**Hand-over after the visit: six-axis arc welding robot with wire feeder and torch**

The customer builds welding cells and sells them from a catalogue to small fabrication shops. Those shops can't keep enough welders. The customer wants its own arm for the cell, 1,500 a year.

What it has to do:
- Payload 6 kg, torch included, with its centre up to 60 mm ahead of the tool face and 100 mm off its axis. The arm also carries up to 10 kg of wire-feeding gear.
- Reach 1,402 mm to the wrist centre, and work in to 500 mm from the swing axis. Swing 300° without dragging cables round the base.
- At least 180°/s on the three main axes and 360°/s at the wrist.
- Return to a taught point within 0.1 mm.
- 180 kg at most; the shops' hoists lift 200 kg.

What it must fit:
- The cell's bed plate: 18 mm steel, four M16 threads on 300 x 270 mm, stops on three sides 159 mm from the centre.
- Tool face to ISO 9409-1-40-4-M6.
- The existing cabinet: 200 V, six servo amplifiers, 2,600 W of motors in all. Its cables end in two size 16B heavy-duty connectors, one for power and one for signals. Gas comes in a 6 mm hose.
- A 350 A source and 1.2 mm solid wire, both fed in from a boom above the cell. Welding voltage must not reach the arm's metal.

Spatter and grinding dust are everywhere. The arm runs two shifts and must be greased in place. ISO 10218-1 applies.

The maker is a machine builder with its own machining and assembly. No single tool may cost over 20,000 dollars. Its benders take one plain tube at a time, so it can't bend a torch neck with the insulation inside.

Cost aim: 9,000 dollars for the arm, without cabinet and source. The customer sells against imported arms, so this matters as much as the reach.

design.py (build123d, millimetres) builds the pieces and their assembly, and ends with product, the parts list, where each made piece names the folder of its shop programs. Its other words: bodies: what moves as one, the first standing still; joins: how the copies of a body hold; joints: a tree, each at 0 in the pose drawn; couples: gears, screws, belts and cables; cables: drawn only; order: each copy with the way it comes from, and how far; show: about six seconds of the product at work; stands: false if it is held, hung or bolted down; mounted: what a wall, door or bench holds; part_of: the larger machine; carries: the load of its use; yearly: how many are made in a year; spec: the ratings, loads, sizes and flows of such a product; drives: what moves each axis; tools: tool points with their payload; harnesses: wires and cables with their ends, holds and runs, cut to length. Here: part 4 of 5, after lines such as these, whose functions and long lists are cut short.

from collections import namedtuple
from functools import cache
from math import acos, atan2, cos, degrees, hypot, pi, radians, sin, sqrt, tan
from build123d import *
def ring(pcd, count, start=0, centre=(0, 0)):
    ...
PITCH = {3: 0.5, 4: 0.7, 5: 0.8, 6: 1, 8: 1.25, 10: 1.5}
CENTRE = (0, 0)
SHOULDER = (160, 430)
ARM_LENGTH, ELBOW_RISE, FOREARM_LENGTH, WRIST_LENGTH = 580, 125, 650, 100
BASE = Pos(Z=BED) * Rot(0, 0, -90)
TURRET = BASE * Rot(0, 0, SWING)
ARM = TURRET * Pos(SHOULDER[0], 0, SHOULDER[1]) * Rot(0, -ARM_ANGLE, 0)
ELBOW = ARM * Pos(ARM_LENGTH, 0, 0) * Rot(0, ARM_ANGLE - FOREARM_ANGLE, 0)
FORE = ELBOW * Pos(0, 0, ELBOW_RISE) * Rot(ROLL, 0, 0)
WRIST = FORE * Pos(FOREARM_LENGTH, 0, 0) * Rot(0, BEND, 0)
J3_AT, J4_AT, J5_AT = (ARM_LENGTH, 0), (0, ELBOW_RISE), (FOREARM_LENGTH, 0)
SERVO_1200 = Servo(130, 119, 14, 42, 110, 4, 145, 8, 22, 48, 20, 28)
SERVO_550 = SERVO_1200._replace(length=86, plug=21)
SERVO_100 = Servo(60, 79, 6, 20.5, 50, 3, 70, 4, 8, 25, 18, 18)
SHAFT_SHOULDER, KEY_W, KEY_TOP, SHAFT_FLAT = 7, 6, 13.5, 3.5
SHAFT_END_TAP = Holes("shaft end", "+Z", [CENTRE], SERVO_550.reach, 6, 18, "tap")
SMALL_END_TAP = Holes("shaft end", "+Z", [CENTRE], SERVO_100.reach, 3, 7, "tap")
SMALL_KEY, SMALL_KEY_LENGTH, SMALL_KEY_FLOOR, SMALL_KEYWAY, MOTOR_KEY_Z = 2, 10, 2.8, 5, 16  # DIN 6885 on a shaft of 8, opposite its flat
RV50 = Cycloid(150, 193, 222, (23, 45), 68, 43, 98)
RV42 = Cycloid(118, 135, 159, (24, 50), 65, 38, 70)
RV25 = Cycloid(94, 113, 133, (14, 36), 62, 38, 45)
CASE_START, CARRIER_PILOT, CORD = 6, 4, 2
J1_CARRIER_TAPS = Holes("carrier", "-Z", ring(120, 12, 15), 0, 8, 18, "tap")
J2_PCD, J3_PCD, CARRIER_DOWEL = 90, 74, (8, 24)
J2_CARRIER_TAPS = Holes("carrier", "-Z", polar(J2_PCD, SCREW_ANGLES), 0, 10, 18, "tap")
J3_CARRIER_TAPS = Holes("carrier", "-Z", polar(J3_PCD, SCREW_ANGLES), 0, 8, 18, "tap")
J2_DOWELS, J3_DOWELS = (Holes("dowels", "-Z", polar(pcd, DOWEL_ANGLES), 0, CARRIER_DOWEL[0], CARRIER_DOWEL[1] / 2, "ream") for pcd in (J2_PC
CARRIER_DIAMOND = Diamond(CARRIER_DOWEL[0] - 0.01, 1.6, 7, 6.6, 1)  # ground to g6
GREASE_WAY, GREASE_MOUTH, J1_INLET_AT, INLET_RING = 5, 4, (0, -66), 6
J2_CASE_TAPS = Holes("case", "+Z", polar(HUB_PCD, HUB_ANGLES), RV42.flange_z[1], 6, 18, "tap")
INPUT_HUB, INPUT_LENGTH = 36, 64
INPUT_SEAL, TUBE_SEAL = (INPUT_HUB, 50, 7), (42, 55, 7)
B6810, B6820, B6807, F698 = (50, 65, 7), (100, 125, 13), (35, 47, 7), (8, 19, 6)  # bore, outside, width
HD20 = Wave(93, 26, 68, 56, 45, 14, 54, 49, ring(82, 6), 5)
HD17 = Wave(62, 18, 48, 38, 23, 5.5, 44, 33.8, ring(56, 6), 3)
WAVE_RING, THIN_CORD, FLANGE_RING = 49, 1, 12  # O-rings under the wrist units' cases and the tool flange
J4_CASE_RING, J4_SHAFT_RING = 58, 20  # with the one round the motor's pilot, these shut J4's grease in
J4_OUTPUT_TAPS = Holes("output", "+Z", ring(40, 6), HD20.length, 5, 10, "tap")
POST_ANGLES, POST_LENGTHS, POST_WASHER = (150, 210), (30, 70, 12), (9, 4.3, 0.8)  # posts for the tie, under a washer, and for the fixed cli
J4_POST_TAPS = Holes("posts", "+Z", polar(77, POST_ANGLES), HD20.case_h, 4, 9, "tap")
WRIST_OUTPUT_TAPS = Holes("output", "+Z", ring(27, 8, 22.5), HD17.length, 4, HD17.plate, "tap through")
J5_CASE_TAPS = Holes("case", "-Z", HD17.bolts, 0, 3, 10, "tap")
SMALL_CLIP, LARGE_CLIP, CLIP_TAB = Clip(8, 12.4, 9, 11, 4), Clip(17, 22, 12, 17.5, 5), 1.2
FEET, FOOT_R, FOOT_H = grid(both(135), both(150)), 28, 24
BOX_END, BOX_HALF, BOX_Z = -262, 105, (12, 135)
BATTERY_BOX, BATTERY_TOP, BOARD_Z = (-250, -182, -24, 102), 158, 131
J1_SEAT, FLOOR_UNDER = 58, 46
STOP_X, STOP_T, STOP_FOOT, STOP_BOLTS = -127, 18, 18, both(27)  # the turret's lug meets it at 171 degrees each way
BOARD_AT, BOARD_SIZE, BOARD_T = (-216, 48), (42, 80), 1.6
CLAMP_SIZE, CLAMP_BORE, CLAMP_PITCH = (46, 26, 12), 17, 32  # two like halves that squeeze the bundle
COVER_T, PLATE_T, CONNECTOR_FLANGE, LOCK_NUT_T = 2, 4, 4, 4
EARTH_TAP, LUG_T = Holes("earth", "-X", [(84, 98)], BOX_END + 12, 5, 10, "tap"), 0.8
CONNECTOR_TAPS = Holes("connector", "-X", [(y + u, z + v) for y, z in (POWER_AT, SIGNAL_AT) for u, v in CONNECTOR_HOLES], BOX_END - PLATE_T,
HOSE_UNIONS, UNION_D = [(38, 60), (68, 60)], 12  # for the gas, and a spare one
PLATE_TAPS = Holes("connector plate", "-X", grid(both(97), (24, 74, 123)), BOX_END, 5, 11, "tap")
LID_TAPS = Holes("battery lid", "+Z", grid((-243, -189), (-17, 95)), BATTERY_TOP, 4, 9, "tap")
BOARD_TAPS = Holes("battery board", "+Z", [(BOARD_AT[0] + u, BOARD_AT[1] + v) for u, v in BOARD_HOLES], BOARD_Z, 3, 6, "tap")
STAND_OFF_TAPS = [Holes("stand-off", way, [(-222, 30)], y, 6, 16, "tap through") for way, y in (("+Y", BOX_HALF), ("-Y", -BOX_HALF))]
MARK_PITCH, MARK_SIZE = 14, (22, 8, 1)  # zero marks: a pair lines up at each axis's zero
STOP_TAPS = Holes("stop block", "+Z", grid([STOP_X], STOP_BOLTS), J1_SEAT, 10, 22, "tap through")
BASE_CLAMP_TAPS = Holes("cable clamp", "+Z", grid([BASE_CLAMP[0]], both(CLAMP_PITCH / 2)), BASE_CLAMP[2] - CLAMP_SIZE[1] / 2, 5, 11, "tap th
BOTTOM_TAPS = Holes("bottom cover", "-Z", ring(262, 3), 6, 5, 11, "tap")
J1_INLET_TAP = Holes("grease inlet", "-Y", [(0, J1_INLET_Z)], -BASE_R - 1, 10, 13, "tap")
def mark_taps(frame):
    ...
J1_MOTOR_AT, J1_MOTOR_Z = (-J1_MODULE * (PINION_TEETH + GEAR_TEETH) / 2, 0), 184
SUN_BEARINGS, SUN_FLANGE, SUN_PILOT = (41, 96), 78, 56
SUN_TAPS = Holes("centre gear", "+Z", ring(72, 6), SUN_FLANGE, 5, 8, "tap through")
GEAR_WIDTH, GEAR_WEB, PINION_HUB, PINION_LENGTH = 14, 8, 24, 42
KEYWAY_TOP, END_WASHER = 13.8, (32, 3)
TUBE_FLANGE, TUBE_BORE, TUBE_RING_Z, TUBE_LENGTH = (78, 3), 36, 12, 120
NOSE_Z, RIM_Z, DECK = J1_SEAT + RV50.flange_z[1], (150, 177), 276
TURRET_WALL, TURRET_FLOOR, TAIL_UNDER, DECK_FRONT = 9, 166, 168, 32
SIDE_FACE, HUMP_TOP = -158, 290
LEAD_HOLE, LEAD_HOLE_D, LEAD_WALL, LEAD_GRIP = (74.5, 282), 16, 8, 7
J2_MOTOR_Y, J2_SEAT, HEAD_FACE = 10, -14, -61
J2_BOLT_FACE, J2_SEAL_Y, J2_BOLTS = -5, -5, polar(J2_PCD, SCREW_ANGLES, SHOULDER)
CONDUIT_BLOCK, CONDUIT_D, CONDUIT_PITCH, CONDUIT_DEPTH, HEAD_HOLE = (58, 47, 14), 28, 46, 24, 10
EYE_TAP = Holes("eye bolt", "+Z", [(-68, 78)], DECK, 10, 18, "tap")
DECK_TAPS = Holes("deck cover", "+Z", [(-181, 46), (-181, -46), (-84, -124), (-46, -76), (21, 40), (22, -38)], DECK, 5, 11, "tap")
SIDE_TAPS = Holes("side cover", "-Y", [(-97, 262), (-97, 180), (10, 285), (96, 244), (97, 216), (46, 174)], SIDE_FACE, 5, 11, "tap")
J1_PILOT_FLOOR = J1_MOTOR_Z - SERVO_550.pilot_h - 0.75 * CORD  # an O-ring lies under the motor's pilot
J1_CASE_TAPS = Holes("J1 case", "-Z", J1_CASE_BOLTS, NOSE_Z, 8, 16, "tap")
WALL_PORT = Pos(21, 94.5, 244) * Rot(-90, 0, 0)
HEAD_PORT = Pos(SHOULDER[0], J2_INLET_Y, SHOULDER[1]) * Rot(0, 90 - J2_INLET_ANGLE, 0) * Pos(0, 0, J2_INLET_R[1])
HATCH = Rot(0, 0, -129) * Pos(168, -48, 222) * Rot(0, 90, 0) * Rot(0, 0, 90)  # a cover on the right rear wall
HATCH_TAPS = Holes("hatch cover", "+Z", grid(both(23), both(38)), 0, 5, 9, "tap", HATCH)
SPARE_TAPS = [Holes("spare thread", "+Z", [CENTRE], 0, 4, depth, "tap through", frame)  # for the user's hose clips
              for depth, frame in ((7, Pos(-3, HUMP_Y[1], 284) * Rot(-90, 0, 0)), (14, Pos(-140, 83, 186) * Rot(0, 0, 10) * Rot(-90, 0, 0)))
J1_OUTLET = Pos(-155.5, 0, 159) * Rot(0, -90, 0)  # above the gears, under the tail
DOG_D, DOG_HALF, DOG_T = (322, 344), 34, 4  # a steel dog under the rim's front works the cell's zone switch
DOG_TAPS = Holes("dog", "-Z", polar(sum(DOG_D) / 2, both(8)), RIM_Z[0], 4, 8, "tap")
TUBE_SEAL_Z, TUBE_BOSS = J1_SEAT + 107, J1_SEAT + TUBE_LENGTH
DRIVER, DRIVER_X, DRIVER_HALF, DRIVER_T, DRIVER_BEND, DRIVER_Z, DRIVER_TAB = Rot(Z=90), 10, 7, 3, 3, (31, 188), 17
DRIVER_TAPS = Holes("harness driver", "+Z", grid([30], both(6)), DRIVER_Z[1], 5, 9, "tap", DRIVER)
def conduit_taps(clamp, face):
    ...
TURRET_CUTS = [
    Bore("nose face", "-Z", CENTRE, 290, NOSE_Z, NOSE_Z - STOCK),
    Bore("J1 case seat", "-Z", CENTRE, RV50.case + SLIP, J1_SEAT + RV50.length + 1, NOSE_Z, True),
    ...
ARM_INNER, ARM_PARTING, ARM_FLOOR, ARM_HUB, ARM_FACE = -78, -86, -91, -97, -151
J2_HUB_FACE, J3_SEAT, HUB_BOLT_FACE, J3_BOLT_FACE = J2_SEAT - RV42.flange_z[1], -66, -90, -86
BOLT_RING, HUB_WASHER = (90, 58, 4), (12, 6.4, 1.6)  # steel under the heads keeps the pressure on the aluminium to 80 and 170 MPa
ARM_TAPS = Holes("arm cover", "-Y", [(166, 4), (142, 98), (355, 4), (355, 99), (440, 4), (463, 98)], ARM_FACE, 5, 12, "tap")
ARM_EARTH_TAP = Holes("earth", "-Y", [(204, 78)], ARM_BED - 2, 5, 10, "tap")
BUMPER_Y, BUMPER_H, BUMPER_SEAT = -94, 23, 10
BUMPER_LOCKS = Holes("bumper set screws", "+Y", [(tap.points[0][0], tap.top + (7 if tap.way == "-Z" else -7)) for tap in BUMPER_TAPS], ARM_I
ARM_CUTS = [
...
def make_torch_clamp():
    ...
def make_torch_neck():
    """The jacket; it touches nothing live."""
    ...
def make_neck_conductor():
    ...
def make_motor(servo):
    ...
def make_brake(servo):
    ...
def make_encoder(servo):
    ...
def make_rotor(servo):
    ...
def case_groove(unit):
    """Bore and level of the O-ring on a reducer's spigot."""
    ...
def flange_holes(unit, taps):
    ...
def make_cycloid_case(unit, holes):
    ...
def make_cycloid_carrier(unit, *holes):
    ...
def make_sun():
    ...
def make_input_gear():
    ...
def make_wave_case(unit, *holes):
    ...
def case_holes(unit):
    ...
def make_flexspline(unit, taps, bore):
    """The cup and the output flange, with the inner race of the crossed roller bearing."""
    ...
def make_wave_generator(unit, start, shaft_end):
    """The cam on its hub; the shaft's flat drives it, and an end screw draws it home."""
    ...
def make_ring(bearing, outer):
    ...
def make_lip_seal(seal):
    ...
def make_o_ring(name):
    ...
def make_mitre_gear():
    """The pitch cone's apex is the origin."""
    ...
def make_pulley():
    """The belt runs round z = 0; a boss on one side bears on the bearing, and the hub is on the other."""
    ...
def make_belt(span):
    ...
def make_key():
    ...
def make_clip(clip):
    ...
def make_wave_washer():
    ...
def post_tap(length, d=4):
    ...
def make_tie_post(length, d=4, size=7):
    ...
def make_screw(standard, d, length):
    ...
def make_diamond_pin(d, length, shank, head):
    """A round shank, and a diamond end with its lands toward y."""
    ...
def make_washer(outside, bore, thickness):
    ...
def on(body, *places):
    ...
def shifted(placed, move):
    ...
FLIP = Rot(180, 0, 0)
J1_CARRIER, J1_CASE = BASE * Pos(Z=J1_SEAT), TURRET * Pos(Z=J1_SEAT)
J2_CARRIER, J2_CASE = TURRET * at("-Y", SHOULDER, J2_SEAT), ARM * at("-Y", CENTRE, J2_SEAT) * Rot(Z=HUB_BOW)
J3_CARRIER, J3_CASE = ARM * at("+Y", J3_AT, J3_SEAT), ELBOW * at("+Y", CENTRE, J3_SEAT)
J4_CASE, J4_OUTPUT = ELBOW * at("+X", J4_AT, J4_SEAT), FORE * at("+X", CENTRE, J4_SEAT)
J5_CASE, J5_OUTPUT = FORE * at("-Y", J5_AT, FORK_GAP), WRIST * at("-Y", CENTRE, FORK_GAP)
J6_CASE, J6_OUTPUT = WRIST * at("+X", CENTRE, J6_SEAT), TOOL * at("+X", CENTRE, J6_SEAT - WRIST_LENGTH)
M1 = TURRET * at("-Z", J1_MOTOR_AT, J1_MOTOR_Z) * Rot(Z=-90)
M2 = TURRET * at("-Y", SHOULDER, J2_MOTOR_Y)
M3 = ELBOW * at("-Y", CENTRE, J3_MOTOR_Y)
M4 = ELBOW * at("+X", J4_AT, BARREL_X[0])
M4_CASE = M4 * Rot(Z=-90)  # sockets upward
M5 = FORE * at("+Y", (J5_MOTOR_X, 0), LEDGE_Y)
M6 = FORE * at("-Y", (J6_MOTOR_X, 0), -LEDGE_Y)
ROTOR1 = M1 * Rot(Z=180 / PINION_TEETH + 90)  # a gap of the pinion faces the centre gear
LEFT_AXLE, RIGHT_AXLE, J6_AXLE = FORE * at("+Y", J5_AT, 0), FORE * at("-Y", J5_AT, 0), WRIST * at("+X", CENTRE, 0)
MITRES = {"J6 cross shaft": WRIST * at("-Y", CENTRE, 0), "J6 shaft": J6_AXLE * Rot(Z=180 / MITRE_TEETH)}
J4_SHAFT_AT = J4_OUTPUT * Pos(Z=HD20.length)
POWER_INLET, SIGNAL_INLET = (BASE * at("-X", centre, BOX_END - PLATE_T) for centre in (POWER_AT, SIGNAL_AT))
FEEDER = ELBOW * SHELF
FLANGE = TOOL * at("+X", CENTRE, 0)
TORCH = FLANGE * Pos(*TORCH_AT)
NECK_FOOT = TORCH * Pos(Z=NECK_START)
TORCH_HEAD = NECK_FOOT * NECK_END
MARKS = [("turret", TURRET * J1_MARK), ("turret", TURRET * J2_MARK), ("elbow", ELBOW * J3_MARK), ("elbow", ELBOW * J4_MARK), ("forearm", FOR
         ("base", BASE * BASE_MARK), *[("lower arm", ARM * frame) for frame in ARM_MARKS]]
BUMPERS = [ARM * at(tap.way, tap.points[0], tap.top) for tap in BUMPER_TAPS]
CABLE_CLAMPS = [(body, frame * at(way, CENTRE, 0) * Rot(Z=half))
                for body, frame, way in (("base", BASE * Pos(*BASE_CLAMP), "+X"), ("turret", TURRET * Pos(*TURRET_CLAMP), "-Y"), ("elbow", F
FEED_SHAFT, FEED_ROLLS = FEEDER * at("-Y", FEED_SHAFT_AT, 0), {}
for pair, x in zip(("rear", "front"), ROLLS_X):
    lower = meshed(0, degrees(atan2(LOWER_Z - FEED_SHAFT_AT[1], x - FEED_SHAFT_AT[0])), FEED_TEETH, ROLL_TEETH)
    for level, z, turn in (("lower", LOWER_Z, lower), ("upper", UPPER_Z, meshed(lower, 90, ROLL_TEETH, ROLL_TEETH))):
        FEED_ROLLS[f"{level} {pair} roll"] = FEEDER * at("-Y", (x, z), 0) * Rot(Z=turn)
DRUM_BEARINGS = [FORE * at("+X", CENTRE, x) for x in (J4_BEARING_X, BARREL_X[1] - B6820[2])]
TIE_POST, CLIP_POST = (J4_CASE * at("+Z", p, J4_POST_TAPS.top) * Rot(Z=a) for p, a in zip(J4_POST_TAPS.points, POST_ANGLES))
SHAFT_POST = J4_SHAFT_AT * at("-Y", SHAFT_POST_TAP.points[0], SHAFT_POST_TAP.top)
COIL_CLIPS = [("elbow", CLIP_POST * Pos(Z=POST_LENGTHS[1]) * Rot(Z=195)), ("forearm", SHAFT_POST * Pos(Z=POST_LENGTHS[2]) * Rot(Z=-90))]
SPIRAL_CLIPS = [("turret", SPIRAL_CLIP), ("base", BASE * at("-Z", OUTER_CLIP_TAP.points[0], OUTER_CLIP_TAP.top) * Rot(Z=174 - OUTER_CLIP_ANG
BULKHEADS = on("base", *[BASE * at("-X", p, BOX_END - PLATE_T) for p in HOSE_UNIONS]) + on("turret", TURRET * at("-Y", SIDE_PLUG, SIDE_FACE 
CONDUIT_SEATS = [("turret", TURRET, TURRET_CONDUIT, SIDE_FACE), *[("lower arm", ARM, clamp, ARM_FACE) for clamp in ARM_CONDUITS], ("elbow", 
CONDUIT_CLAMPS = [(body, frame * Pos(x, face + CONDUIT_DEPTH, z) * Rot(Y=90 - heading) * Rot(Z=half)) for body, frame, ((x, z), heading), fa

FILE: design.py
# Each wrist shaft runs in two bearings, flanges outward: housing's body, shaft's body, place.
WRIST_BEARINGS = [(housing, shaft, axle * place) for housing, shaft, axle, inner in (("forearm", "J5 shaft", LEFT_AXLE, J5_INNER_BEARING), ("forearm", "J6 cross shaft", RIGHT_AXLE, INNER_BEARING), ("wrist", "J6 shaft", J6_AXLE, INNER_BEARING))
                  for place in (Pos(Z=inner), Pos(Z=OUTER_BEARING) * FLIP)]
MID_MOTORS, WRIST_MOTORS = [("turret", M1), ("elbow", M3)], [("elbow", M4_CASE), ("forearm", M5), ("forearm", M6)]

WHITE, BLACK, STEEL = "#eeece4 paint", "black paint", "steel"
IRON, CAST_ALU, ALU, SHEET_STEEL, GEAR_STEEL = "cast iron", "aluminium A356", "aluminium 6061-T6", "steel DC01", "case-hardening steel 16MnCr5"
PIECES, COPIES = {}, {}


def threads(*groups):
    return [{"male": False, "d": h.d, "pitch": PITCH[h.d], "from": (mouth := h.frame * at(h.way, p, h.top)).position, "to": (mouth * Pos(Z=-h.depth)).position} for h in groups for p in h.points]


def thread(male, d, pitch, start, end, place=Pos()):
    return {"male": male, "d": d, "pitch": pitch, "from": (place * Pos(Z=start)).position, "to": (place * Pos(Z=end)).position}


def made(name, material, finish, copies, **more):
    PIECES[name], COPIES[name] = {"folder": name.lower().replace(" ", "_"), "material": material, "finish": finish, **more}, copies


def bought(name, sold_as, finish, grams, copies, **more):
    PIECES[name], COPIES[name] = {"bought": sold_as, "finish": finish, **({"grams": grams} if grams else {}), **more}, copies


def heads(body, frame, taps, grip):
    """The screws that go through a grip into tapped holes."""
    return on(body, *[frame * taps.frame * at(taps.way, p, taps.top) * Pos(Z=grip) for p in taps.points])


made("Base", IRON, WHITE, on("base", BASE))
made("Turret", IRON, WHITE, on("turret", TURRET))
made("Lower arm", CAST_ALU, WHITE, on("lower arm", ARM))
made("Elbow housing", CAST_ALU, WHITE, on("elbow", ELBOW))
made("Drum", CAST_ALU, WHITE, on("forearm", FORE), threads=[thread(True, B6820[0], RING_NUT_PITCH, J4_BEARING_X + 1, DRUM_REAR, at("+X", CENTRE, 0))])
made("Forearm", CAST_ALU, WHITE, on("forearm", FORE))
made("Forearm cover", CAST_ALU, WHITE, on("forearm", *[FORE * at(way, CENTRE, s * (FORE_HALF + GASKET_GAP)) for way, s in SIDES]))
made("Forearm gasket", "rubber NBR", "black rubber", on("forearm", *[FORE * at(way, CENTRE, s * FORE_HALF) for way, s in SIDES]))
made("Wrist housing", CAST_ALU, WHITE, on("wrist", WRIST))
made("Connector plate", SHEET_STEEL, WHITE, on("base", BASE * at("+X", CENTRE, BOX_END - PLATE_T)))
made("Battery lid", SHEET_STEEL, WHITE, on("base", BASE * Pos(Z=BATTERY_TOP)))
made("Bottom cover", SHEET_STEEL, WHITE, on("base", BASE * Pos(Z=BOTTOM_TAPS.top - COVER_T)))
made("Battery board", "FR4", "green plastic", on("base", BASE * at("+Z", BOARD_AT, BOARD_Z)))
made("Deck cover", SHEET_STEEL, WHITE, on("turret", TURRET * Pos(Z=DECK)))
made("Side cover", SHEET_STEEL, WHITE, on("turret", TURRET * at("-Y", CENTRE, SIDE_FACE)))
made("Hatch cover", SHEET_STEEL, WHITE, on("turret", TURRET * HATCH))
made("Arm cover", SHEET_STEEL, WHITE, on("lower arm", ARM * at("-Y", CENTRE, ARM_FACE)))
made("Elbow cover", SHEET_STEEL, WHITE, on("elbow", ELBOW * at("-Y", CENTRE, ELBOW_BOX_Y[0] - FOAM_GAP)))
made("Elbow gasket", "foam", "black rubber", on("elbow", ELBOW * at("-Y", CENTRE, ELBOW_BOX_Y[0])))  # closed-cell CR
made("Bolt ring", "steel C45", "zinc steel", on("lower arm", ARM * at("-Y", J3_AT, J3_BOLT_FACE)))
made("Harness driver", SHEET_STEEL, "zinc steel", on("turret", TURRET * DRIVER))
made("Swing dog", "mild steel S235", "blackened steel", on("turret", TURRET * Pos(Z=RIM_Z[0] - DOG_T)))
made("Motor plate", "mild steel S235", "zinc steel", on("forearm", M5, M6))
made("Zero mark", "stainless steel 304", "stainless steel", MARKS)
made("Feeder shelf", "structural steel S355", WHITE, on("elbow", FEEDER))
made("Feeder foot", "phenolic laminate", "#d9ab0c plastic", on("elbow", FEEDER))
made("Feeder plate", "phenolic laminate", "#74332c plastic", on("elbow", FEEDER))
made("Feeder stay", "phenolic laminate", "#eeece4 plastic", on("elbow", FEEDER))
made("Pinion", GEAR_STEEL, STEEL, on("J1 rotor", ROTOR1 * Pos(Z=SHAFT_SHOULDER)))
made("Centre gear", GEAR_STEEL, STEEL, on("J1 sun", J1_CASE * Pos(Z=SUN_FLANGE)))
made("End washer", SHEET_STEEL, "zinc steel", on("J1 rotor", ROTOR1 * Pos(Z=SHAFT_SHOULDER + PINION_LENGTH)))
made("Cable tube", "steel C45", STEEL, on("base", J1_CARRIER))
made("Tube bush", "acetal (POM)", "white plastic", on("base", J1_CARRIER * FLIP, J1_CARRIER * Pos(Z=TUBE_LENGTH)))
made("Stop block", "steel C45", "blackened steel", on("base", BASE * Pos(STOP_X, 0, J1_SEAT)))
made("Stop buffer", "rubber NBR", "black rubber", on("base", BASE * at("+X", (0, J1_SEAT), STOP_X)))  # 90 Shore A
made("Ring nut", "steel C45", "blackened steel", on("forearm", DRUM_BEARINGS[0]), threads=[thread(False, B6820[0], RING_NUT_PITCH, 0, -RING_NUT_W)])
made("Outer spacer", "steel C45", STEEL, on("elbow", DRUM_BEARINGS[0] * Pos(Z=B6820[2])))
made("Inner spacer", "steel C45", STEEL, on("forearm", DRUM_BEARINGS[0] * Pos(Z=B6820[2])))
made("Shaft spacer", "free-cutting steel 11SMnPb30", STEEL, on("J6 shaft", J6_AXLE))
made("Bumper", "TPU", "#e6d8bc plastic", on("lower arm", *BUMPERS))  # cast polyurethane, 90 Shore A
made("Cable clamp", "acetal (POM)", "black plastic", CABLE_CLAMPS)
made("Conduit clamp", ALU, "aluminium", CONDUIT_CLAMPS)
made("Conduit bush", "rubber NBR", "black rubber", CONDUIT_CLAMPS)
made("J4 shaft", "steel C45", STEEL, on("forearm", J4_SHAFT_AT))
made("J5 shaft", "steel C45", STEEL, on("J5 shaft", LEFT_AXLE))
made("Mitre shaft", "steel C45", STEEL, list(MITRES.items()))
made("Left cap", ALU, "aluminium", on("forearm", LEFT_AXLE))
made("Right cap", ALU, "aluminium", on("forearm", RIGHT_AXLE))
made("Bearing carrier", ALU, "aluminium", on("wrist", J6_AXLE))
made("End ring", "steel C45", "blackened steel", on("wrist", J6_AXLE))
made("Tool flange", "steel C45", "blackened steel", on("tool", FLANGE))
made("Torch mount", ALU, "dark grey paint", on("tool", FLANGE))
made("Torch clamp", ALU, BLACK, on("tool", FLANGE * Pos(Z=MOUNT_T)))
made("Neck socket", "brass C360", "nickel", on("tool", NECK_FOOT), threads=[thread(False, SOCKET_THREAD, 1.5, SOCKET_ENDS[0], BUSH_SHOULDER[0])])
made("Neck plug", "brass C260", "brass", on("tool", NECK_FOOT))
made("Neck bush", "PPS-GF40", "black plastic", on("tool", NECK_FOOT))
made("Neck conductor", "copper", "copper", on("tool", NECK_FOOT), threads=[thread(False, HOLDER_THREAD, 1, CREEPAGE, CREEPAGE - TIP_THREAD, NECK_END)])
made("Torch neck", "brass C260", "nickel", on("tool", NECK_FOOT), threads=[thread(True, NECK_D, 1, -NECK_THREAD, 0, NECK_END)])
made("Insulator", "PPS-GF40", "black plastic", on("tool", TORCH_HEAD), threads=[thread(False, NECK_D, 1, 1 - NECK_THREAD, 0), thread(True, INSULATOR_THREAD, 1, -7, 8)])
made("Nozzle holder", "brass C360", "nickel", on("tool", TORCH_HEAD), threads=[thread(False, 18, 1, 38, 26), thread(False, INSULATOR_THREAD, 1, -9, 10)])
made("Nozzle", "copper", "nickel", on("tool", TORCH_HEAD), threads=[thread(True, 18, 1, 36, 28)])
made("Tip holder", "brass C360", "brass", on("tool", TORCH_HEAD), threads=[thread(True, HOLDER_THREAD, 1, CREEPAGE - 2, HOLDER_BACK), thread(False, 6, 1, TIP_SEAT, TIP_TAP_END)])
made("Contact tip", "copper", "copper", on("tool", TORCH_HEAD), threads=[thread(True, 6, 1, TIP_SEAT - 2, TIP_BACK)])

for watts, motors, rotors, grams in ((1200, on("turret", M2), on("J2 rotor", M2), (4600, 1700, 950, 450)),
                                     (550, MID_MOTORS, on("J1 rotor", ROTOR1) + on("J3 rotor", M3), (3300, 1100, 950, 450)),
                                     (100, WRIST_MOTORS, on("J4 rotor", M4) + on("J5 rotor", M5) + on("J6 rotor", M6), (620, 210, 140, 80))):
    servo = f"AC servo motor 200 V {watts} W, {'2000 rpm rated and 5000' if watts > 100 else '3000 rpm rated and 6000'} top, with 24 V brake, absolute encoder and sealed shaft"
    bought(f"Motor {watts} W", servo, BLACK, grams[0], motors)
    bought(f"Rotor {watts} W", servo, STEEL, grams[1], rotors, threads=threads(SHAFT_END_TAP if watts > 100 else SMALL_END_TAP))
    bought(f"Brake {watts} W", servo, STEEL, grams[2], motors)
    bought(f"Encoder {watts} W", servo, "black plastic", grams[3], motors)
# At this number a year the reducers are made to order: the gear sets and outer sizes of catalogue types, with the robot maker's own bolt patterns
J1_UNIT, J2_UNIT, J3_UNIT, J4_UNIT, J5_UNIT, J6_UNIT = (f"{unit}, flanges drilled to order" for unit in (
    "hollow cycloidal reducer size 50, 490 N m, 32.54:1", "cycloidal reducer size 42, 412 N m, 126:1", "cycloidal reducer size 25, 245 N m, 108:1",
    "strain wave reducer unit size 20, 80:1", "flat strain wave reducer unit size 17, 80:1", "flat strain wave reducer unit size 17, 50:1"))
bought("J1 reducer case", J1_UNIT, STEEL, 6600, on("turret", J1_CASE))
bought("J1 reducer carrier", J1_UNIT, STEEL, 7300, on("base", J1_CARRIER), threads=threads(J1_CARRIER_TAPS))
bought("J1 reducer sun", J1_UNIT, STEEL, 700, on("J1 sun", J1_CASE), threads=threads(SUN_TAPS))
bought("J2 reducer case", J2_UNIT, STEEL, 2100, on("lower arm", J2_CASE), threads=threads(J2_CASE_TAPS))
bought("J2 reducer carrier", J2_UNIT, STEEL, 4200, on("turret", J2_CARRIER), threads=threads(J2_CARRIER_TAPS))
bought("J2 input gear", J2_UNIT, STEEL, 270, on("J2 rotor", M2 * Pos(Z=SHAFT_SHOULDER)))
bought("J3 reducer case", J3_UNIT, STEEL, 1500, on("elbow", J3_CASE))
bought("J3 reducer carrier", J3_UNIT, STEEL, 2300, on("lower arm", J3_CARRIER), threads=threads(J3_CARRIER_TAPS))
bought("J3 input gear", J3_UNIT, STEEL, 270, on("J3 rotor", M3 * Pos(Z=SHAFT_SHOULDER)))
bought("J4 circular spline", J4_UNIT, STEEL, 620, on("elbow", J4_CASE), threads=threads(J4_POST_TAPS))
bought("J4 flexspline", J4_UNIT, STEEL, 260, on("forearm", J4_OUTPUT), threads=threads(J4_OUTPUT_TAPS))
bought("J4 wave generator", J4_UNIT, STEEL, 100, on("J4 rotor", J4_CASE))
bought("J5 circular spline", J5_UNIT, STEEL, 260, on("forearm", J5_CASE), threads=threads(J5_CASE_TAPS))
bought("J5 flexspline", J5_UNIT, STEEL, 70, on("wrist", J5_OUTPUT), threads=threads(WRIST_OUTPUT_TAPS))
bought("J5 wave generator", J5_UNIT, STEEL, 55, on("J5 shaft", J5_CASE))
bought("J6 circular spline", J6_UNIT, STEEL, 260, on("wrist", J6_CASE))
bought("J6 flexspline", J6_UNIT, STEEL, 70, on("tool", J6_OUTPUT), threads=threads(WRIST_OUTPUT_TAPS))
bought("J6 wave generator", J6_UNIT, STEEL, 75, on("J6 shaft", MITRES["J6 shaft"] * Pos(Z=J6_SEAT)))
bought("Sun bearing inner ring", "ball bearing 6810", STEEL, 22, on("J1 sun", *[J1_CASE * Pos(Z=z) for z in SUN_BEARINGS]))
bought("Sun bearing outer ring", "ball bearing 6810", STEEL, 30, [(body, J1_CASE * Pos(Z=z)) for body, z in zip(("base", "turret"), SUN_BEARINGS)])
DRUM_PAIR = "sealed ball bearing 6820, matched back to back for a light preload"
bought("Drum bearing inner ring", DRUM_PAIR, STEEL, 140, on("forearm", *DRUM_BEARINGS))
bought("Drum bearing outer ring", DRUM_PAIR, STEEL, 170, on("elbow", *DRUM_BEARINGS))
bought("Fork bearing inner ring", "sealed ball bearing 6807", STEEL, 12, on("forearm", RIGHT_AXLE * Pos(Z=WRIST_HALF - B6807[2])))
bought("Fork bearing outer ring", "sealed ball bearing 6807", STEEL, 17, on("wrist", RIGHT_AXLE * Pos(Z=WRIST_HALF - B6807[2])))
bought("Shaft bearing inner ring", "sealed flanged ball bearing F698", STEEL, 2, [(shaft, place) for _, shaft, place in WRIST_BEARINGS])
bought("Shaft bearing outer ring", "sealed flanged ball bearing F698", STEEL, 3, [(housing, place) for housing, _, place in WRIST_BEARINGS])
RUBBER = {"material": "rubber NBR"}
bought("Tube seal", "radial shaft seal 42x55x7", "black rubber", 9, on("turret", TURRET * Pos(Z=TUBE_SEAL_Z + TUBE_SEAL[2]) * FLIP), **RUBBER)
bought("Input seal", "radial shaft seal 36x50x7", "black rubber", 8, on("turret", TURRET * at("-Y", SHOULDER, J2_SEAL_Y)) + on("elbow", ELBOW * at("-Y", CENTRE, J3_SEAL_Y)), **RUBBER)
O_RINGS = {"Tube O-ring": (TUBE_SEAL[0] - 0.5, CORD, on("base", J1_CARRIER * Pos(Z=TUBE_RING_Z))),  # bore, cord, copies
           "J1 motor O-ring": (105, CORD, on("turret", TURRET * at("+Z", J1_MOTOR_AT, J1_PILOT_FLOOR + 0.375 * CORD))),
           "Inlet O-ring": (INLET_RING, CORD, on("base", J1_CARRIER * Pos(*J1_INLET_AT, 0.4 * CORD))),
           "J4 motor O-ring": (SERVO_100.pilot, CORD, on("elbow", M4 * Pos(Z=0.4 * CORD))),
           "J4 case O-ring": (J4_CASE_RING, CORD, on("elbow", J4_CASE * Pos(Z=0.4 * CORD))),
           "J4 shaft O-ring": (J4_SHAFT_RING, CORD, on("forearm", J4_SHAFT_AT * Pos(Z=-0.4 * CORD))),
           "Wrist O-ring": (WAVE_RING, THIN_CORD, shifted([("forearm", J5_CASE), ("wrist", J6_CASE)], Pos(Z=0.4 * THIN_CORD))),
           "Flange O-ring": (FLANGE_RING, CORD, on("tool", FLANGE * Pos(Z=FLANGE_BACK + 0.4 * CORD))),
           "Neck O-ring": (PLUG_TAIL - 0.5, CORD, on("tool", TORCH * Pos(Z=NECK_RING_Z)))}
for axis, unit in (("J1", RV50), ("J2", RV42), ("J3", RV25)):
    O_RINGS[f"{axis} case O-ring"] = case_groove(unit)[0], CORD, shifted(COPIES[f"{axis} reducer case"], Pos(Z=case_groove(unit)[1]))
    O_RINGS[f"{axis} carrier O-ring"] = unit.seal, CORD, shifted(COPIES[f"{axis} reducer carrier"], Pos(Z=0.4 * CORD))
for name, (bore, cord, placed) in O_RINGS.items():
    bought(name, f"ORING {bore}x{cord}", "black rubber", 0, placed, **RUBBER)
PIECES["Neck O-ring"]["material"] = "rubber FKM"
bought("Mitre gear", "hardened mitre gear, module 1, 20 teeth, bore 8 with keyway", STEEL, 16, list(MITRES.items()), threads=threads(MITRE_TAP))
PULLEY = "flanged timing pulley S3M, 30 teeth, bore 8 with keyway"
DRIVING, DRIVEN = [("J5 rotor", M5), ("J6 rotor", M6)], [("J5 shaft", LEFT_AXLE), ("J6 cross shaft", MITRES["J6 cross shaft"])]
bought("Motor pulley", PULLEY, "aluminium", 17, shifted(DRIVING, Pos(Z=BELT_Y - LEDGE_Y) * FLIP), threads=threads(PULLEY_TAP))
bought("Wrist pulley", PULLEY, "aluminium", 17, shifted(DRIVEN, Pos(Z=BELT_Y)), threads=threads(PULLEY_TAP))
bought("J5 belt", f"timing belt S3M {J5_BELT} x {BELT_WIDTH}", "black rubber", 6, on("forearm", LEFT_AXLE * Pos(Z=BELT_Y)), material="rubber CR")
bought("J6 belt", f"timing belt S3M {J6_BELT} x {BELT_WIDTH}", "black rubber", 9, on("forearm", RIGHT_AXLE * Pos(Z=BELT_Y)), material="rubber CR")
bought("Key", f"parallel key DIN 6885 A {SMALL_KEY}x{SMALL_KEY}x{SMALL_KEY_LENGTH}", STEEL, 0.3,
       shifted(DRIVING, Pos(Z=MOTOR_KEY_Z)) + shifted(DRIVEN, Pos(Z=PULLEY_KEY_Z)) + shifted(MITRES.items(), Pos(Z=MITRE_KEY_Z)))
for name, length, placed in zip(("Tie post", "Clip post", "Short tie post"), POST_LENGTHS, (on("elbow", TIE_POST), on("elbow", CLIP_POST), on("forearm", SHAFT_POST))):
    bought(name, f"hexagon spacer bolt M4x{length}", "zinc steel", round(length / 3), placed, threads=[thread(True, 4, PITCH[4], 0, -7), *threads(post_tap(length))])
bought("Post washer", "ISO7089 M4", "zinc steel", 0, on("elbow", TIE_POST * Pos(Z=POST_LENGTHS[0])))
for name, clip, grams, placed in (("Coil clip", SMALL_CLIP, 3, COIL_CLIPS), ("Spiral clip", LARGE_CLIP, 8, SPIRAL_CLIPS)):
    bought(name, f"rubber-lined cable clip DIN 3016, {clip.bore} x {clip.width}", "zinc steel", grams, placed)
bought("Carrier dowel", "hardened diamond locating pin {}x{}".format(*CARRIER_DOWEL), STEEL, 8, heads("turret", J2_CARRIER, J2_DOWELS, -J2_DOWELS.depth) + heads("lower arm", J3_CARRIER, J3_DOWELS, -J3_DOWELS.depth))
bought("Hub washer", "ISO7089 M6", "blackened steel", 0, heads("lower arm", J2_CASE, J2_CASE_TAPS, J2_HUB_FACE - HUB_BOLT_FACE))  # 300 HV
bought("Wave washer", "wave spring washer {1} x {0} x {2}, 1.8 high when free, 60 N at 1".format(*WAVE_WASHER), STEEL, 0.4, on("wrist", J6_AXLE * Pos(Z=CAP_FACE - SPRING_ROOM)), material="spring steel", flexible=True)
bought("Ring nut set screw", "set screw M3x5 with a brass tip", "blackened steel", 0.2, [screw for lock in RING_NUT_LOCKS for screw in heads("forearm", DRUM_BEARINGS[0], lock, -0.5)], threads=[thread(True, 3, PITCH[3], 0, -5)])
bought("Grease nipple", "grease nipple DIN 71412 A M6", "zinc steel", 3, on("turret", TURRET * HEAD_PORT) + on("elbow", ELBOW * BARREL_PORT), threads=[thread(True, 6, PITCH[6], 0, -5.5)])
bought("Stand-off", "hexagon spacer bolt M6x30", "zinc steel", 21, [post for tap in STAND_OFF_TAPS for post in heads("base", BASE, tap, 0)], threads=[thread(True, 6, PITCH[6], 0, -10), *threads(post_tap(30, 6))])
bought("Flange dowel", "ISO2338 6x12", STEEL, 0, on("tool", FLANGE * Pos(*DOWEL_AT, -6.5)))
bought("Sensor dowel", "hardened and ground diamond dowel pin {}x{}, shank p6".format(*SENSOR_DOWEL), STEEL, 1, shifted(heads("tool", FLANGE * Pos(Z=MOUNT_T), SENSOR_DOWEL_HOLE, -SENSOR_DOWEL_HOLE.depth), Rot(Z=90)))
bought("Eye bolt", "lifting eye bolt DIN 580 M10", "zinc steel", 110, heads("turret", TURRET, EYE_TAP, COVER_T), threads=[thread(True, 10, PITCH[10], 0, -17)])

bought("Hose union", "bulkhead hose union M12x1 for 6 mm hose", "brass", 45, BULKHEADS[:1], threads=[thread(True, UNION_D, 1, 0, -8)])
bought("Blanking plug", "blanking plug M12x1", "brass", 25, BULKHEADS[1:], threads=[thread(True, UNION_D, 1, 0, -8)])
bought("Lock nut", "bulkhead lock nut M12x1", "brass", 5, [(body, place * Pos(Z=-PLATE_T) * FLIP) for body, place in BULKHEADS], threads=[thread(False, UNION_D, 1, 0, LOCK_NUT_T)])
SIGNAL_UNIT = "heavy-duty connector size 16B, 72 poles, 250 V 10 A"
POWER_UNIT = "modular heavy-duty connector size 16B, 400 V, 4 poles of 40 A, 28 of 16 A and 2 leading earth contacts"
bought("Base connector", SIGNAL_UNIT, "grey paint", 380, on("base", SIGNAL_INLET))
bought("Connector insert", SIGNAL_UNIT, "grey plastic", 70, on("base", SIGNAL_INLET))
bought("Power connector", POWER_UNIT, "grey paint", 380, on("base", POWER_INLET))
bought("Power insert", POWER_UNIT, "grey plastic", 90, on("base", POWER_INLET))
bought("Shelf grommet", "rubber grommet for a 20 mm hole", "black rubber", 2, on("elbow", *[FEEDER * Pos(*p) for p in SHELF_WAYS]), material="rubber EPDM")
bought("Lead grommet", "rubber sealing grommet for a 16 mm hole", "black rubber", 3, on("turret", TURRET * at("+X", LEAD_HOLE, DECK_FRONT)), material="rubber EPDM")
bought("Elbow grommet", f"slit rubber sealing grommet for a {ELBOW_WAY_D} mm hole", "black rubber", 10, on("elbow", ELBOW * at("+Y", ELBOW_WAY, ELBOW_BOX_Y[1])), material="rubber CR")
bought("Drum grommet", f"slit rubber sealing grommet for a {WIRE_WAY_D} mm hole", "black rubber", 4, on("forearm", FORE * at("+X", DRUM_WIRE_WAY, DRUM_X[1])), **RUBBER)
FEED_UNIT, FEED_DRIVE = "four-roll wire feed mechanism for 0.8 to 1.6 mm wire", "wire feed gear motor 24 V 80 W"
KNOB_SEATS = [Pos(x, KNOBS_Y, SPRING_SEAT + SPRING_FITTED) for x in KNOBS_X]
UNION_SEAT = at("+X", (VALVE_AT[1], VALVE_Z), VALVE_AT[0] + VALVE_PORTS[1])
bought("Feeder frame", FEED_UNIT, "light grey plastic", 800, on("elbow", FEEDER), material="PA6-GF30", threads=[
    *threads(FRAME_TAPS, FRAME_FOOT_TAPS, ROLL_TAPS, WINDOW_TAPS, OUTLET_TAPS), *[thread(True, 6, PITCH[6], -5, KNOB_STUD, seat) for seat in KNOB_SEATS]])
bought("Rear pressure arm", FEED_UNIT, "aluminium", 35, on("elbow", FEEDER), threads=threads(PRESSURE_TAPS[0]))
bought("Front pressure arm", FEED_UNIT, "aluminium", 35, on("elbow", FEEDER), threads=threads(PRESSURE_TAPS[1]))
bought("Pressure spring", f"compression spring {SPRING_WIRE} x {SPRING_D} x {SPRING_FREE}, 8.5 N/mm", STEEL, 5, on("elbow", *[FEEDER * seat * Pos(Z=-SPRING_FITTED) for seat in KNOB_SEATS]), material="spring steel")
bought("Feed roll", FEED_UNIT, STEEL, 140, list(FEED_ROLLS.items()))
bought("Feed pinion", FEED_UNIT, "white plastic", 7, on("wire feed", FEED_SHAFT), material="PA6-GF30")
bought("Feeder knob", FEED_UNIT, "black plastic", 25, on("elbow", *[FEEDER * seat for seat in KNOB_SEATS]), threads=threads(KNOB_TAP))
bought("Feeder window", FEED_UNIT, "clear", 120, on("elbow", FEEDER))
bought("Feeder gearbox", FEED_DRIVE, "aluminium", 500, on("elbow", FEEDER), threads=threads(GEARBOX_TAPS, SPIGOT_TAP))
bought("Feeder motor", FEED_DRIVE, BLACK, 1200, on("elbow", FEEDER))
bought("Feeder shaft", FEED_DRIVE, STEEL, 100, on("wire feed", FEED_SHAFT), threads=threads(FEED_SHAFT_TAP))
bought("Feeder outlet", "insulated central torch adapter with flange, 350 A", "brass", 350, on("elbow", FEEDER))
bought("Outlet housing", "insulated central torch adapter with flange, 350 A", "black plastic", 40, on("elbow", FEEDER), material="PA6-GF30")
bought("Gas valve", "solenoid gas valve 24 V 5 W", "aluminium", 110, on("elbow", FEEDER), threads=[*threads(VALVE_TAPS), thread(False, UNION_THREAD, 1, 0, -9, UNION_SEAT)])
bought("Valve union", "hose union M10x1 for 6 mm hose", "brass", 40, on("elbow", FEEDER * UNION_SEAT), threads=[thread(True, UNION_THREAD, 1, 0, -8)])
bought("Valve coil", "solenoid gas valve 24 V 5 W", "black plastic", 70, on("elbow", FEEDER))
bought("Neck sleeve", "PTFE shrink tube, {} x {} as shrunk".format(*NECK_SLEEVE), "white plastic", 8, on("tool", NECK_FOOT), material="PTFE", flexible=True)
bought("Neck liner", "coiled steel torch liner 4 x 1.8", STEEL, 14, on("tool", NECK_FOOT), material="spring steel", flexible=True)
SENSOR_UNIT = "insulated torch shock sensor with 24 V switch, 350 A"
bought("Shock sensor", SENSOR_UNIT, "aluminium", 320, on("tool", TORCH))
bought("Sensor boot", SENSOR_UNIT, "black plastic", 160, on("tool", TORCH), material="PA6-GF30", threads=[thread(True, SOCKET_THREAD, 1.5, SENSOR_Z[2], NOSE_END)])
bought("Sensor contact", SENSOR_UNIT, "brass", 120, on("tool", TORCH))


def motor_screws(body, motor, servo):
    return on(body, *[motor * at("-Z", p, -servo.flange) for p in ring(servo.pcd, 4, 45)])


CAP, BUTTON, SET = "ISO4762", "ISO7380", "ISO4026"
# The screws of the three cycloidal reducers are of class 12.9, and draw dry, bare faces together: M5 9 N m (9 kN), M6 15 (13), M8 37 (24), M10 73 (38).
SCREWS = {  # standard, thread, length, copies
    "Anchor screw": (CAP, 16, 45, on("base", *[BASE * at("+Z", foot, FOOT_H + 3) for foot in FEET])),
    "Connector plate screw": (CAP, 5, 12, heads("base", BASE, PLATE_TAPS, PLATE_T)),
    "Connector screw": (CAP, 4, 8, heads("base", BASE, CONNECTOR_TAPS, CONNECTOR_FLANGE)),
    "Earth screw": (CAP, 5, 8, heads("base", BASE, EARTH_TAP, LUG_T) + heads("lower arm", ARM, ARM_EARTH_TAP, LUG_T)),
    "Battery lid screw": (CAP, 4, 10, heads("base", BASE, LID_TAPS, COVER_T)),
    "Bottom cover screw": (BUTTON, 5, 10, heads("base", BASE, BOTTOM_TAPS, COVER_T)),
    "Board screw": (CAP, 3, 6, heads("base", BASE, BOARD_TAPS, BOARD_T)),
    "Stop screw": (CAP, 10, 35, heads("base", BASE, STOP_TAPS, STOP_FOOT)),
    "Cable clamp screw": (CAP, 5, 35, heads("base", BASE, BASE_CLAMP_TAPS, CLAMP_SIZE[1]) + heads("turret", TURRET, TURRET_CLAMP_TAPS, CLAMP_SIZE[1]) + heads("elbow", FEEDER, WELD_CLAMP_TAPS, CLAMP_SIZE[1])),
    "J1 carrier screw": (CAP, 8, 25, heads("base", J1_CARRIER, J1_CARRIER_TAPS, J1_SEAT - FLOOR_UNDER)),
    "J1 case screw": (CAP, 8, 35, heads("turret", TURRET, J1_CASE_TAPS, RV50.flange_z[1] - RV50.flange_z[0])),
    "Centre gear screw": (CAP, 5, 16, heads("J1 sun", J1_CASE, SUN_TAPS, GEAR_WEB)),
    "Washer screw": (BUTTON, 6, 16, [(body, place * Pos(Z=END_WASHER[1])) for body, place in COPIES["End washer"]]),
    "Large motor screw": (CAP, 8, 30, motor_screws("turret", M1, SERVO_550) + motor_screws("turret", M2, SERVO_1200) + motor_screws("elbow", M3, SERVO_550)),
    "J2 carrier screw": (CAP, 10, 25, heads("turret", J2_CARRIER, J2_CARRIER_TAPS, J2_BOLT_FACE - J2_SEAT)),
    "Input gear screw": (CAP, 6, 35, [(body, motor * Pos(Z=SHAFT_SHOULDER + INPUT_LENGTH)) for body, motor in (("J2 rotor", M2), ("J3 rotor", M3))]),
    "Hub screw": (CAP, 6, 40, heads("lower arm", J2_CASE, J2_CASE_TAPS, J2_HUB_FACE - HUB_BOLT_FACE + HUB_WASHER[2])),
    "J3 carrier screw": (CAP, 8, 40, heads("lower arm", J3_CARRIER, J3_CARRIER_TAPS, J3_SEAT - J3_BOLT_FACE + BOLT_RING[2])),
    "J3 case screw": (CAP, 5, 35, heads("elbow", ELBOW, J3_CASE_TAPS, RV25.flange_z[1] - RV25.flange_z[0])),
    "Deck cover screw": (CAP, 5, 10, heads("turret", TURRET, DECK_TAPS, COVER_T)),
    "Side cover screw": (CAP, 5, 12, heads("turret", TURRET, SIDE_TAPS, PLATE_T)),
    "Hatch cover screw": (CAP, 5, 10, heads("turret", TURRET, HATCH_TAPS, COVER_T)),
    "Spare thread screw": (CAP, 4, 6, [screw for tap in SPARE_TAPS for screw in heads("turret", TURRET, tap, 0)]),
    "Arm cover screw": (CAP, 5, 12, heads("lower arm", ARM, ARM_TAPS, COVER_T)),
    "Elbow cover screw": (CAP, 5, 12, heads("elbow", ELBOW, ELBOW_TAPS, COVER_T + FOAM_GAP)),
    "Conduit clamp screw": (CAP, 5, 60, [screw for body, frame, clamp, face in CONDUIT_SEATS for screw in heads(body, frame, conduit_taps(clamp, face), CONDUIT_BLOCK[1])]),
    "Bumper screw": (CAP, 6, 20, on("lower arm", *[place * Pos(Z=BUMPER_SEAT) for place in BUMPERS])),
    "Bumper set screw": (SET, 4, 12, heads("lower arm", ARM, BUMPER_LOCKS, -1)),
    "Mark screw": (CAP, 3, 5, [screw for body, place in MARKS for screw in heads(body, place, mark_taps(Pos()), MARK_SIZE[2])]),
    "Grease plug": (SET, 6, 8, on("turret", TURRET * J1_OUTLET) + on("elbow", ELBOW * J3_INLET, ELBOW * J4_FILLER)),
    "Base grease plug": (SET, 10, 10, heads("base", BASE, J1_INLET_TAP, -0.3)),
    "Hub grease plug": (BUTTON, 6, 8, heads("lower arm", ARM, HUB_PORTS, 0) + heads("lower arm", ARM, J3_OUTLET, 0)),
    "Blanking screw": (BUTTON, 6, 8, on("turret", TURRET * WALL_PORT) + on("forearm", *[FORE * p for p in (*DRUM_PORTS, FORE_PORT)])),
    "Wrist grease plug": (SET, 5, 6, on("wrist", *[WRIST * frame for frame in WRIST_GREASE])),
    "J4 case screw": (CAP, 5, 35, heads("elbow", ELBOW, J4_CASE_TAPS, HD20.case_h)),
    "J4 motor screw": (CAP, 4, 16, motor_screws("elbow", M4, SERVO_100)),
    "J4 shaft screw": (CAP, 5, 16, heads("forearm", J4_OUTPUT, J4_OUTPUT_TAPS, J4_FLANGE_T[0])),

    "Post screw": (CAP, 4, 8, shifted(COPIES["Post washer"], Pos(Z=POST_WASHER[2])) + shifted(COIL_CLIPS, Pos(Z=CLIP_TAB))),
    "Harness driver screw": (CAP, 5, 10, heads("turret", TURRET, DRIVER_TAPS, DRIVER_T)),
    "Dog screw": (BUTTON, 4, 10, heads("turret", TURRET, DOG_TAPS, DOG_T)),
    "Spiral clip screw": (BUTTON, 5, 6, shifted(SPIRAL_CLIPS, Pos(Z=CLIP_TAB))),
    "Drum screw": (CAP, 6, 25, heads("forearm", J4_SHAFT_AT, HUB_TAPS, DRUM_HUB)),
    "Forearm screw": (CAP, 5, 20, heads("forearm", FORE, DRUM_TAPS, FLANGE_X[1] - FLANGE_X[0])),
    "Wrist motor screw": (CAP, 4, 10, motor_screws("forearm", M5, SERVO_100) + motor_screws("forearm", M6, SERVO_100)),
    "Motor plate screw": (CAP, 4, 12, [screw for taps in LEDGE_TAPS for screw in heads("forearm", FORE, taps, MOTOR_PLATE[2])]),
    "Forearm cover screw": (CAP, 4, 12, [screw for taps in FORE_COVER_TAPS for screw in heads("forearm", FORE, taps, FORE_COVER_SEAT + GASKET_GAP)]),
    "Left cap screw": (CAP, 3, 16, heads("forearm", J5_CASE, J5_CASE_TAPS, CAP_SEAT + CAP_T - FORK_GAP)),
    "Right cap screw": (CAP, 3, 8, heads("forearm", FORE, RIGHT_CAP_TAPS, CAP_T)),
    "J5 output screw": (CAP, 4, 8, heads("wrist", J5_OUTPUT, WRIST_OUTPUT_TAPS, J5_WALL)),
    "Cam screw": (CAP, 3, 8, on("J5 shaft", LEFT_AXLE * Pos(Z=J5_SHAFT_START - CAM_WEB) * FLIP) + on("J6 shaft", J6_AXLE * Pos(Z=SHAFT_END + CAM_GAP + CAM_WEB)) + heads("J4 rotor", M4, SMALL_END_TAP, CAM_WEB)),
    "Carrier screw": (CAP, 3, 10, heads("wrist", WRIST, CARRIER_TAPS, CAP_FACE - CARRIER_SEAT)),
    "End ring screw": (CAP, 3, 30, heads("wrist", WRIST, J6_CASE_TAPS, RING_SEAT - J6_SEAT)),
    "Tool flange screw": (CAP, 4, 10, heads("tool", J6_OUTPUT, WRIST_OUTPUT_TAPS, FLANGE_SCREW_SEAT - FLANGE_BACK)),
    "Wrist pulley set screw": (SET, 3, 5, shifted(COPIES["Wrist pulley"], at("+X", PULLEY_TAP.points[0], SHAFT_FLAT + 5))),
    "Motor pulley set screw": (SET, 3, 5, shifted(COPIES["Motor pulley"], at("+X", PULLEY_TAP.points[0], SHAFT_FLAT + 5))),
    "Mitre set screw": (SET, 3, 4, [(body, place * at("+X", MITRE_TAP.points[0], SHAFT_FLAT + 4)) for body, place in MITRES.items()]),
    "Shelf screw": (CAP, 6, 16, heads("elbow", ELBOW, SHELF_TAPS, SHELF_T)),
    "Feeder screw": (BUTTON, 6, 16, heads("elbow", FEEDER, FEEDER_TAPS, SHELF_T) + heads("elbow", FEEDER, STAY_TAPS, SHELF_T)),
    "Gearbox screw": (BUTTON, 5, 12, heads("elbow", FEEDER, GEARBOX_TAPS, 4.5)),
    "Feeder plate screw": (BUTTON, 5, 16, heads("elbow", FEEDER, FRAME_TAPS, PLATE_Y[1] - PLATE_Y[0])),
    "Feeder foot screw": (CAP, 6, 30, heads("elbow", FEEDER, FRAME_FOOT_TAPS, 19.6)),
    "Feed roll screw": (BUTTON, 5, 12, [screw for taps in (ROLL_TAPS, *PRESSURE_TAPS) for screw in heads("elbow", FEEDER, taps, 0)]),
    "Feed pinion screw": (BUTTON, 5, 12, heads("wire feed", FEED_SHAFT, FEED_SHAFT_TAP, -FEED_GEARS_Y[1] - FEED_SHAFT_TAP.top)),
    "Shelf bolt": (CAP, 8, 10, heads("elbow", FEEDER, SHELF_BOLT_TAP, 0)),
    "Window screw": (BUTTON, 4, 10, heads("elbow", FEEDER, WINDOW_TAPS, WINDOW_T)),
    "Outlet screw": (CAP, 5, 16, heads("elbow", FEEDER, OUTLET_TAPS, OUTLET_EAR)),
    "Feeder motor set screw": (SET, 5, 6, heads("elbow", FEEDER, SPIGOT_TAP, 0)),
    "Valve screw": (CAP, 4, 10, heads("elbow", FEEDER, VALVE_TAPS, SHELF_T)),
    "Mount screw": (CAP, 6, 12, heads("tool", FLANGE, FLANGE_TAPS, MOUNT_SEAT)),
    "Torch clamp screw": (CAP, 6, 25, heads("tool", FLANGE * Pos(Z=MOUNT_T), TORCH_CLAMP_TAPS, MOUNT_T)),
    "Pinch screw": (CAP, 5, 25, heads("tool", FLANGE * Pos(Z=MOUNT_T), PINCH_TAPS, PINCH_FACE - PINCH_TAPS.top)),
}
for name, (standard, d, length, screws) in SCREWS.items():
    bought(name, f"{standard} M{d}x{length}", "zinc steel" if name in ("Anchor screw", "Shelf screw", "Shelf bolt", "Feeder plate screw", "Pinch screw", "Base grease plug") else "blackened steel", 0, screws)
PIECES["Anchor screw"]["hosted"] = True
bought("Foot washer", "large washer 6.4x18x1.6 to DIN 9021", "zinc steel", 3, heads("elbow", FEEDER, FRAME_FOOT_TAPS, 18))
bought("Anchor washer", "ISO7089 M16", "zinc steel", 0, on("base", *[BASE * at("+Z", foot, FOOT_H) for foot in FEET]))


def copies(name, piece=None):
    """A piece at each of its places; a screw needs only its name."""
    piece = piece or make_screw(*SCREWS[name][:3])
    return [place * piece for _, place in COPIES[name]]


if __name__ == "__main__":
    assembly = Compound(children=[
        *copies("Base", make_base()),  # Base
        *copies("Turret", make_turret()),  # Turret
        *copies("Lower arm", make_lower_arm()),  # Lower arm
        *copies("Elbow housing", make_elbow_housing()),  # Elbow housing
        *copies("Drum", make_drum()),  # Drum
        *copies("Forearm", make_forearm()),  # Forearm
        *copies("Forearm cover", make_forearm_cover()),  # Forearm cover
        *copies("Forearm gasket", make_forearm_gasket()),  # Forearm gasket
        *copies("Wrist housing", make_wrist_housing()),  # Wrist housing
        *copies("Connector plate", make_connector_plate()),  # Connector plate
        *copies("Battery lid", make_battery_lid()),  # Battery lid
        *copies("Bottom cover", make_bottom_cover()),  # Bottom cover
        *copies("Battery board", make_battery_board()),  # Battery board
        *copies("Deck cover", make_deck_cover()),  # Deck cover
        *copies("Side cover", make_side_cover()),  # Side cover
        *copies("Hatch cover", make_hatch_cover()),  # Hatch cover
        *copies("Arm cover", make_arm_cover()),  # Arm cover
        *copies("Elbow cover", make_elbow_cover()),  # Elbow cover
        *copies("Elbow gasket", make_elbow_gasket()),  # Elbow gasket
        *copies("Bolt ring", make_bolt_ring()),  # Bolt ring
        *copies("Harness driver", make_harness_driver()),  # Harness driver
        *copies("Swing dog", make_swing_dog()),  # Swing dog
        *copies("Motor plate", make_motor_plate()),  # Motor plate
        *copies("Zero mark", make_zero_mark()),  # Zero mark
        *copies("Feeder shelf", make_feeder_shelf()),  # Feeder shelf
        *copies("Feeder foot", make_feeder_foot()),  # Feeder foot
        *copies("Feeder plate", make_feeder_plate()),  # Feeder plate
        *copies("Feeder stay", make_feeder_stay()),  # Feeder stay
        *copies("Pinion", make_pinion()),  # Pinion
        *copies("Centre gear", make_centre_gear()),  # Centre gear
        *copies("End washer", make_end_washer()),  # End washer
        *copies("Cable tube", make_cable_tube()),  # Cable tube
        *copies("Tube bush", make_tube_bush()),  # Tube bush
        *copies("Stop block", make_stop_block()),  # Stop block
        *copies("Stop buffer", make_stop_buffer()),  # Stop buffer
        *copies("Ring nut", make_ring_nut()),  # Ring nut
        *copies("Outer spacer", make_outer_spacer()),  # Outer spacer
        *copies("Inner spacer", make_inner_spacer()),  # Inner spacer
        *copies("Shaft spacer", make_shaft_spacer()),  # Shaft spacer
        *copies("Bumper", make_bumper()),  # Bumper
        *copies("Cable clamp", make_cable_clamp()),  # Cable clamp
        *copies("Conduit clamp", make_conduit_clamp()),  # Conduit clamp
        *copies("Conduit bush", make_conduit_bush()),  # Conduit bush
        *copies("J4 shaft", make_j4_shaft()),  # J4 shaft
        *copies("J5 shaft", make_j5_shaft()),  # J5 shaft
        *copies("Mitre shaft", make_mitre_shaft()),  # Mitre shaft
        *copies("Left cap", make_left_cap()),  # Left cap
        *copies("Right cap", make_right_cap()),  # Right cap
        *copies("Bearing carrier", make_bearing_carrier()),  # Bearing carrier
        *copies("End ring", make_end_ring()),  # End ring
        *copies("Tool flange", make_tool_flange()),  # Tool flange
        *copies("Torch mount", make_torch_mount()),  # Torch mount
        *copies("Torch clamp", make_torch_clamp()),  # Torch clamp
        *copies("Neck socket", make_neck_socket()),  # Neck socket
        *copies("Neck plug", make_neck_plug()),  # Neck plug
        *copies("Neck bush", make_neck_bush()),  # Neck bush
        *copies("Neck conductor", make_neck_conductor()),  # Neck conductor
        *copies("Torch neck", make_torch_neck()),  # Torch neck
        *copies("Insulator", make_insulator()),  # Insulator
        *copies("Nozzle holder", make_nozzle_holder()),  # Nozzle holder
        *copies("Nozzle", make_nozzle()),  # Nozzle
        *copies("Tip holder", make_tip_holder()),  # Tip holder
        *copies("Contact tip", make_contact_tip()),  # Contact tip
        *copies("Motor 1200 W", make_motor(SERVO_1200)),  # Motor 1200 W
        *copies("Rotor 1200 W", make_rotor(SERVO_1200)),  # Rotor 1200 W

        *copies("Brake 1200 W", make_brake(SERVO_1200)),  # Brake 1200 W
        *copies("Encoder 1200 W", make_encoder(SERVO_1200)),  # Encoder 1200 W
        *copies("Motor 550 W", make_motor(SERVO_550)),  # Motor 550 W
        *copies("Rotor 550 W", make_rotor(SERVO_550)),  # Rotor 550 W
        *copies("Brake 550 W", make_brake(SERVO_550)),  # Brake 550 W
        *copies("Encoder 550 W", make_encoder(SERVO_550)),  # Encoder 550 W
        *copies("Motor 100 W", make_motor(SERVO_100)),  # Motor 100 W
        *copies("Rotor 100 W", make_rotor(SERVO_100)),  # Rotor 100 W
        *copies("Brake 100 W", make_brake(SERVO_100)),  # Brake 100 W
        *copies("Encoder 100 W", make_encoder(SERVO_100)),  # Encoder 100 W
        *copies("J1 reducer case", make_cycloid_case(RV50, flange_holes(RV50, J1_CASE_TAPS))),  # J1 reducer case
        *copies("J1 reducer carrier", make_cycloid_carrier(RV50, J1_CARRIER_TAPS)),  # J1 reducer carrier
        *copies("J1 reducer sun", make_sun()),  # J1 reducer sun
        *copies("J2 reducer case", make_cycloid_case(RV42, J2_CASE_TAPS)),  # J2 reducer case
        *copies("J2 reducer carrier", make_cycloid_carrier(RV42, J2_CARRIER_TAPS, J2_DOWELS)),  # J2 reducer carrier
        *copies("J2 input gear", make_input_gear()),  # J2 input gear
        *copies("J3 reducer case", make_cycloid_case(RV25, flange_holes(RV25, J3_CASE_TAPS))),  # J3 reducer case
        *copies("J3 reducer carrier", make_cycloid_carrier(RV25, J3_CARRIER_TAPS, J3_DOWELS)),  # J3 reducer carrier
        *copies("J3 input gear", make_input_gear()),  # J3 input gear
        *copies("J4 circular spline", make_wave_case(HD20, case_holes(HD20), J4_POST_TAPS)),  # J4 circular spline
        *copies("J4 flexspline", make_flexspline(HD20, J4_OUTPUT_TAPS, J4_PILOT)),  # J4 flexspline
        *copies("J4 wave generator", make_wave_generator(HD20, -8, BARREL_X[0] + SERVO_100.reach - J4_SEAT)),  # J4 wave generator
        *copies("J5 circular spline", make_wave_case(HD17, J5_CASE_TAPS)),  # J5 circular spline
        *copies("J5 flexspline", make_flexspline(HD17, WRIST_OUTPUT_TAPS, 8)),  # J5 flexspline
        *copies("J5 wave generator", make_wave_generator(HD17, FORK_GAP - J5_COLLAR, FORK_GAP - J5_SHAFT_START)),  # J5 wave generator
        *copies("J6 circular spline", make_wave_case(HD17, case_holes(HD17))),  # J6 circular spline
        *copies("J6 flexspline", make_flexspline(HD17, WRIST_OUTPUT_TAPS, 8)),  # J6 flexspline
        *copies("J6 wave generator", make_wave_generator(HD17, OUTER_BEARING - J6_SEAT, SHAFT_END + CAM_GAP - J6_SEAT)),  # J6 wave generator
        *copies("Sun bearing inner ring", make_ring(B6810, outer=False)),  # Sun bearing inner ring
        *copies("Sun bearing outer ring", make_ring(B6810, outer=True)),  # Sun bearing outer ring
        *copies("Drum bearing inner ring", make_ring(B6820, outer=False)),  # Drum bearing inner ring
        *copies("Drum bearing outer ring", make_ring(B6820, outer=True)),  # Drum bearing outer ring
        *copies("Fork bearing inner ring", make_ring(B6807, outer=False)),  # Fork bearing inner ring
        *copies("Fork bearing outer ring", make_ring(B6807, outer=True)),  # Fork bearing outer ring
        *copies("Shaft bearing inner ring", make_ring(F698, outer=False)),  # Shaft bearing inner ring
        *copies("Shaft bearing outer ring", make_ring(F698, outer=True)),  # Shaft bearing outer ring
        *copies("Tube seal", make_lip_seal(TUBE_SEAL)),  # Tube seal
        *copies("Input seal", make_lip_seal(INPUT_SEAL)),  # Input seal
        *copies("Tube O-ring", make_o_ring("Tube O-ring")),  # Tube O-ring
        *copies("J1 motor O-ring", make_o_ring("J1 motor O-ring")),  # J1 motor O-ring
        *copies("Inlet O-ring", make_o_ring("Inlet O-ring")),  # Inlet O-ring
        *copies("J4 motor O-ring", make_o_ring("J4 motor O-ring")),  # J4 motor O-ring
        *copies("J4 case O-ring", make_o_ring("J4 case O-ring")),  # J4 case O-ring
        *copies("J4 shaft O-ring", make_o_ring("J4 shaft O-ring")),  # J4 shaft O-ring
        *copies("Neck O-ring", make_o_ring("Neck O-ring")),  # Neck O-ring
        *copies("Wrist O-ring", make_o_ring("Wrist O-ring")),  # Wrist O-ring
        *copies("Flange O-ring", make_o_ring("Flange O-ring")),  # Flange O-ring
        *copies("J1 case O-ring", make_o_ring("J1 case O-ring")),  # J1 case O-ring
        *copies("J1 carrier O-ring", make_o_ring("J1 carrier O-ring")),  # J1 carrier O-ring
        *copies("J2 case O-ring", make_o_ring("J2 case O-ring")),  # J2 case O-ring
        *copies("J2 carrier O-ring", make_o_ring("J2 carrier O-ring")),  # J2 carrier O-ring
        *copies("J3 case O-ring", make_o_ring("J3 case O-ring")),  # J3 case O-ring
        *copies("J3 carrier O-ring", make_o_ring("J3 carrier O-ring")),  # J3 carrier O-ring
        *copies("Mitre gear", make_mitre_gear()),  # Mitre gear
        *copies("Motor pulley", make_pulley()),  # Motor pulley
        *copies("Wrist pulley", make_pulley()),  # Wrist pulley
        *copies("J5 belt", make_belt(FOREARM_LENGTH - J5_MOTOR_X)),  # J5 belt
        *copies("J6 belt", make_belt(FOREARM_LENGTH - J6_MOTOR_X)),  # J6 belt
        *copies("Key", make_key()),  # Key
        *copies("Tie post", make_tie_post(POST_LENGTHS[0])),  # Tie post
        *copies("Clip post", make_tie_post(POST_LENGTHS[1])),  # Clip post
        *copies("Short tie post", make_tie_post(POST_LENGTHS[2])),  # Short tie post
        *copies("Post washer", make_washer(*POST_WASHER)),  # Post washer
        *copies("Coil clip", make_clip(SMALL_CLIP)),  # Coil clip
        *copies("Spiral clip", make_clip(LARGE_CLIP)),  # Spiral clip
        *copies("Carrier dowel", make_diamond_pin(*CARRIER_DOWEL, J2_DOWELS.depth, CARRIER_DIAMOND)),  # Carrier dowel
        *copies("Hub washer", make_washer(*HUB_WASHER)),  # Hub washer
        *copies("Wave washer", make_wave_washer()),  # Wave washer
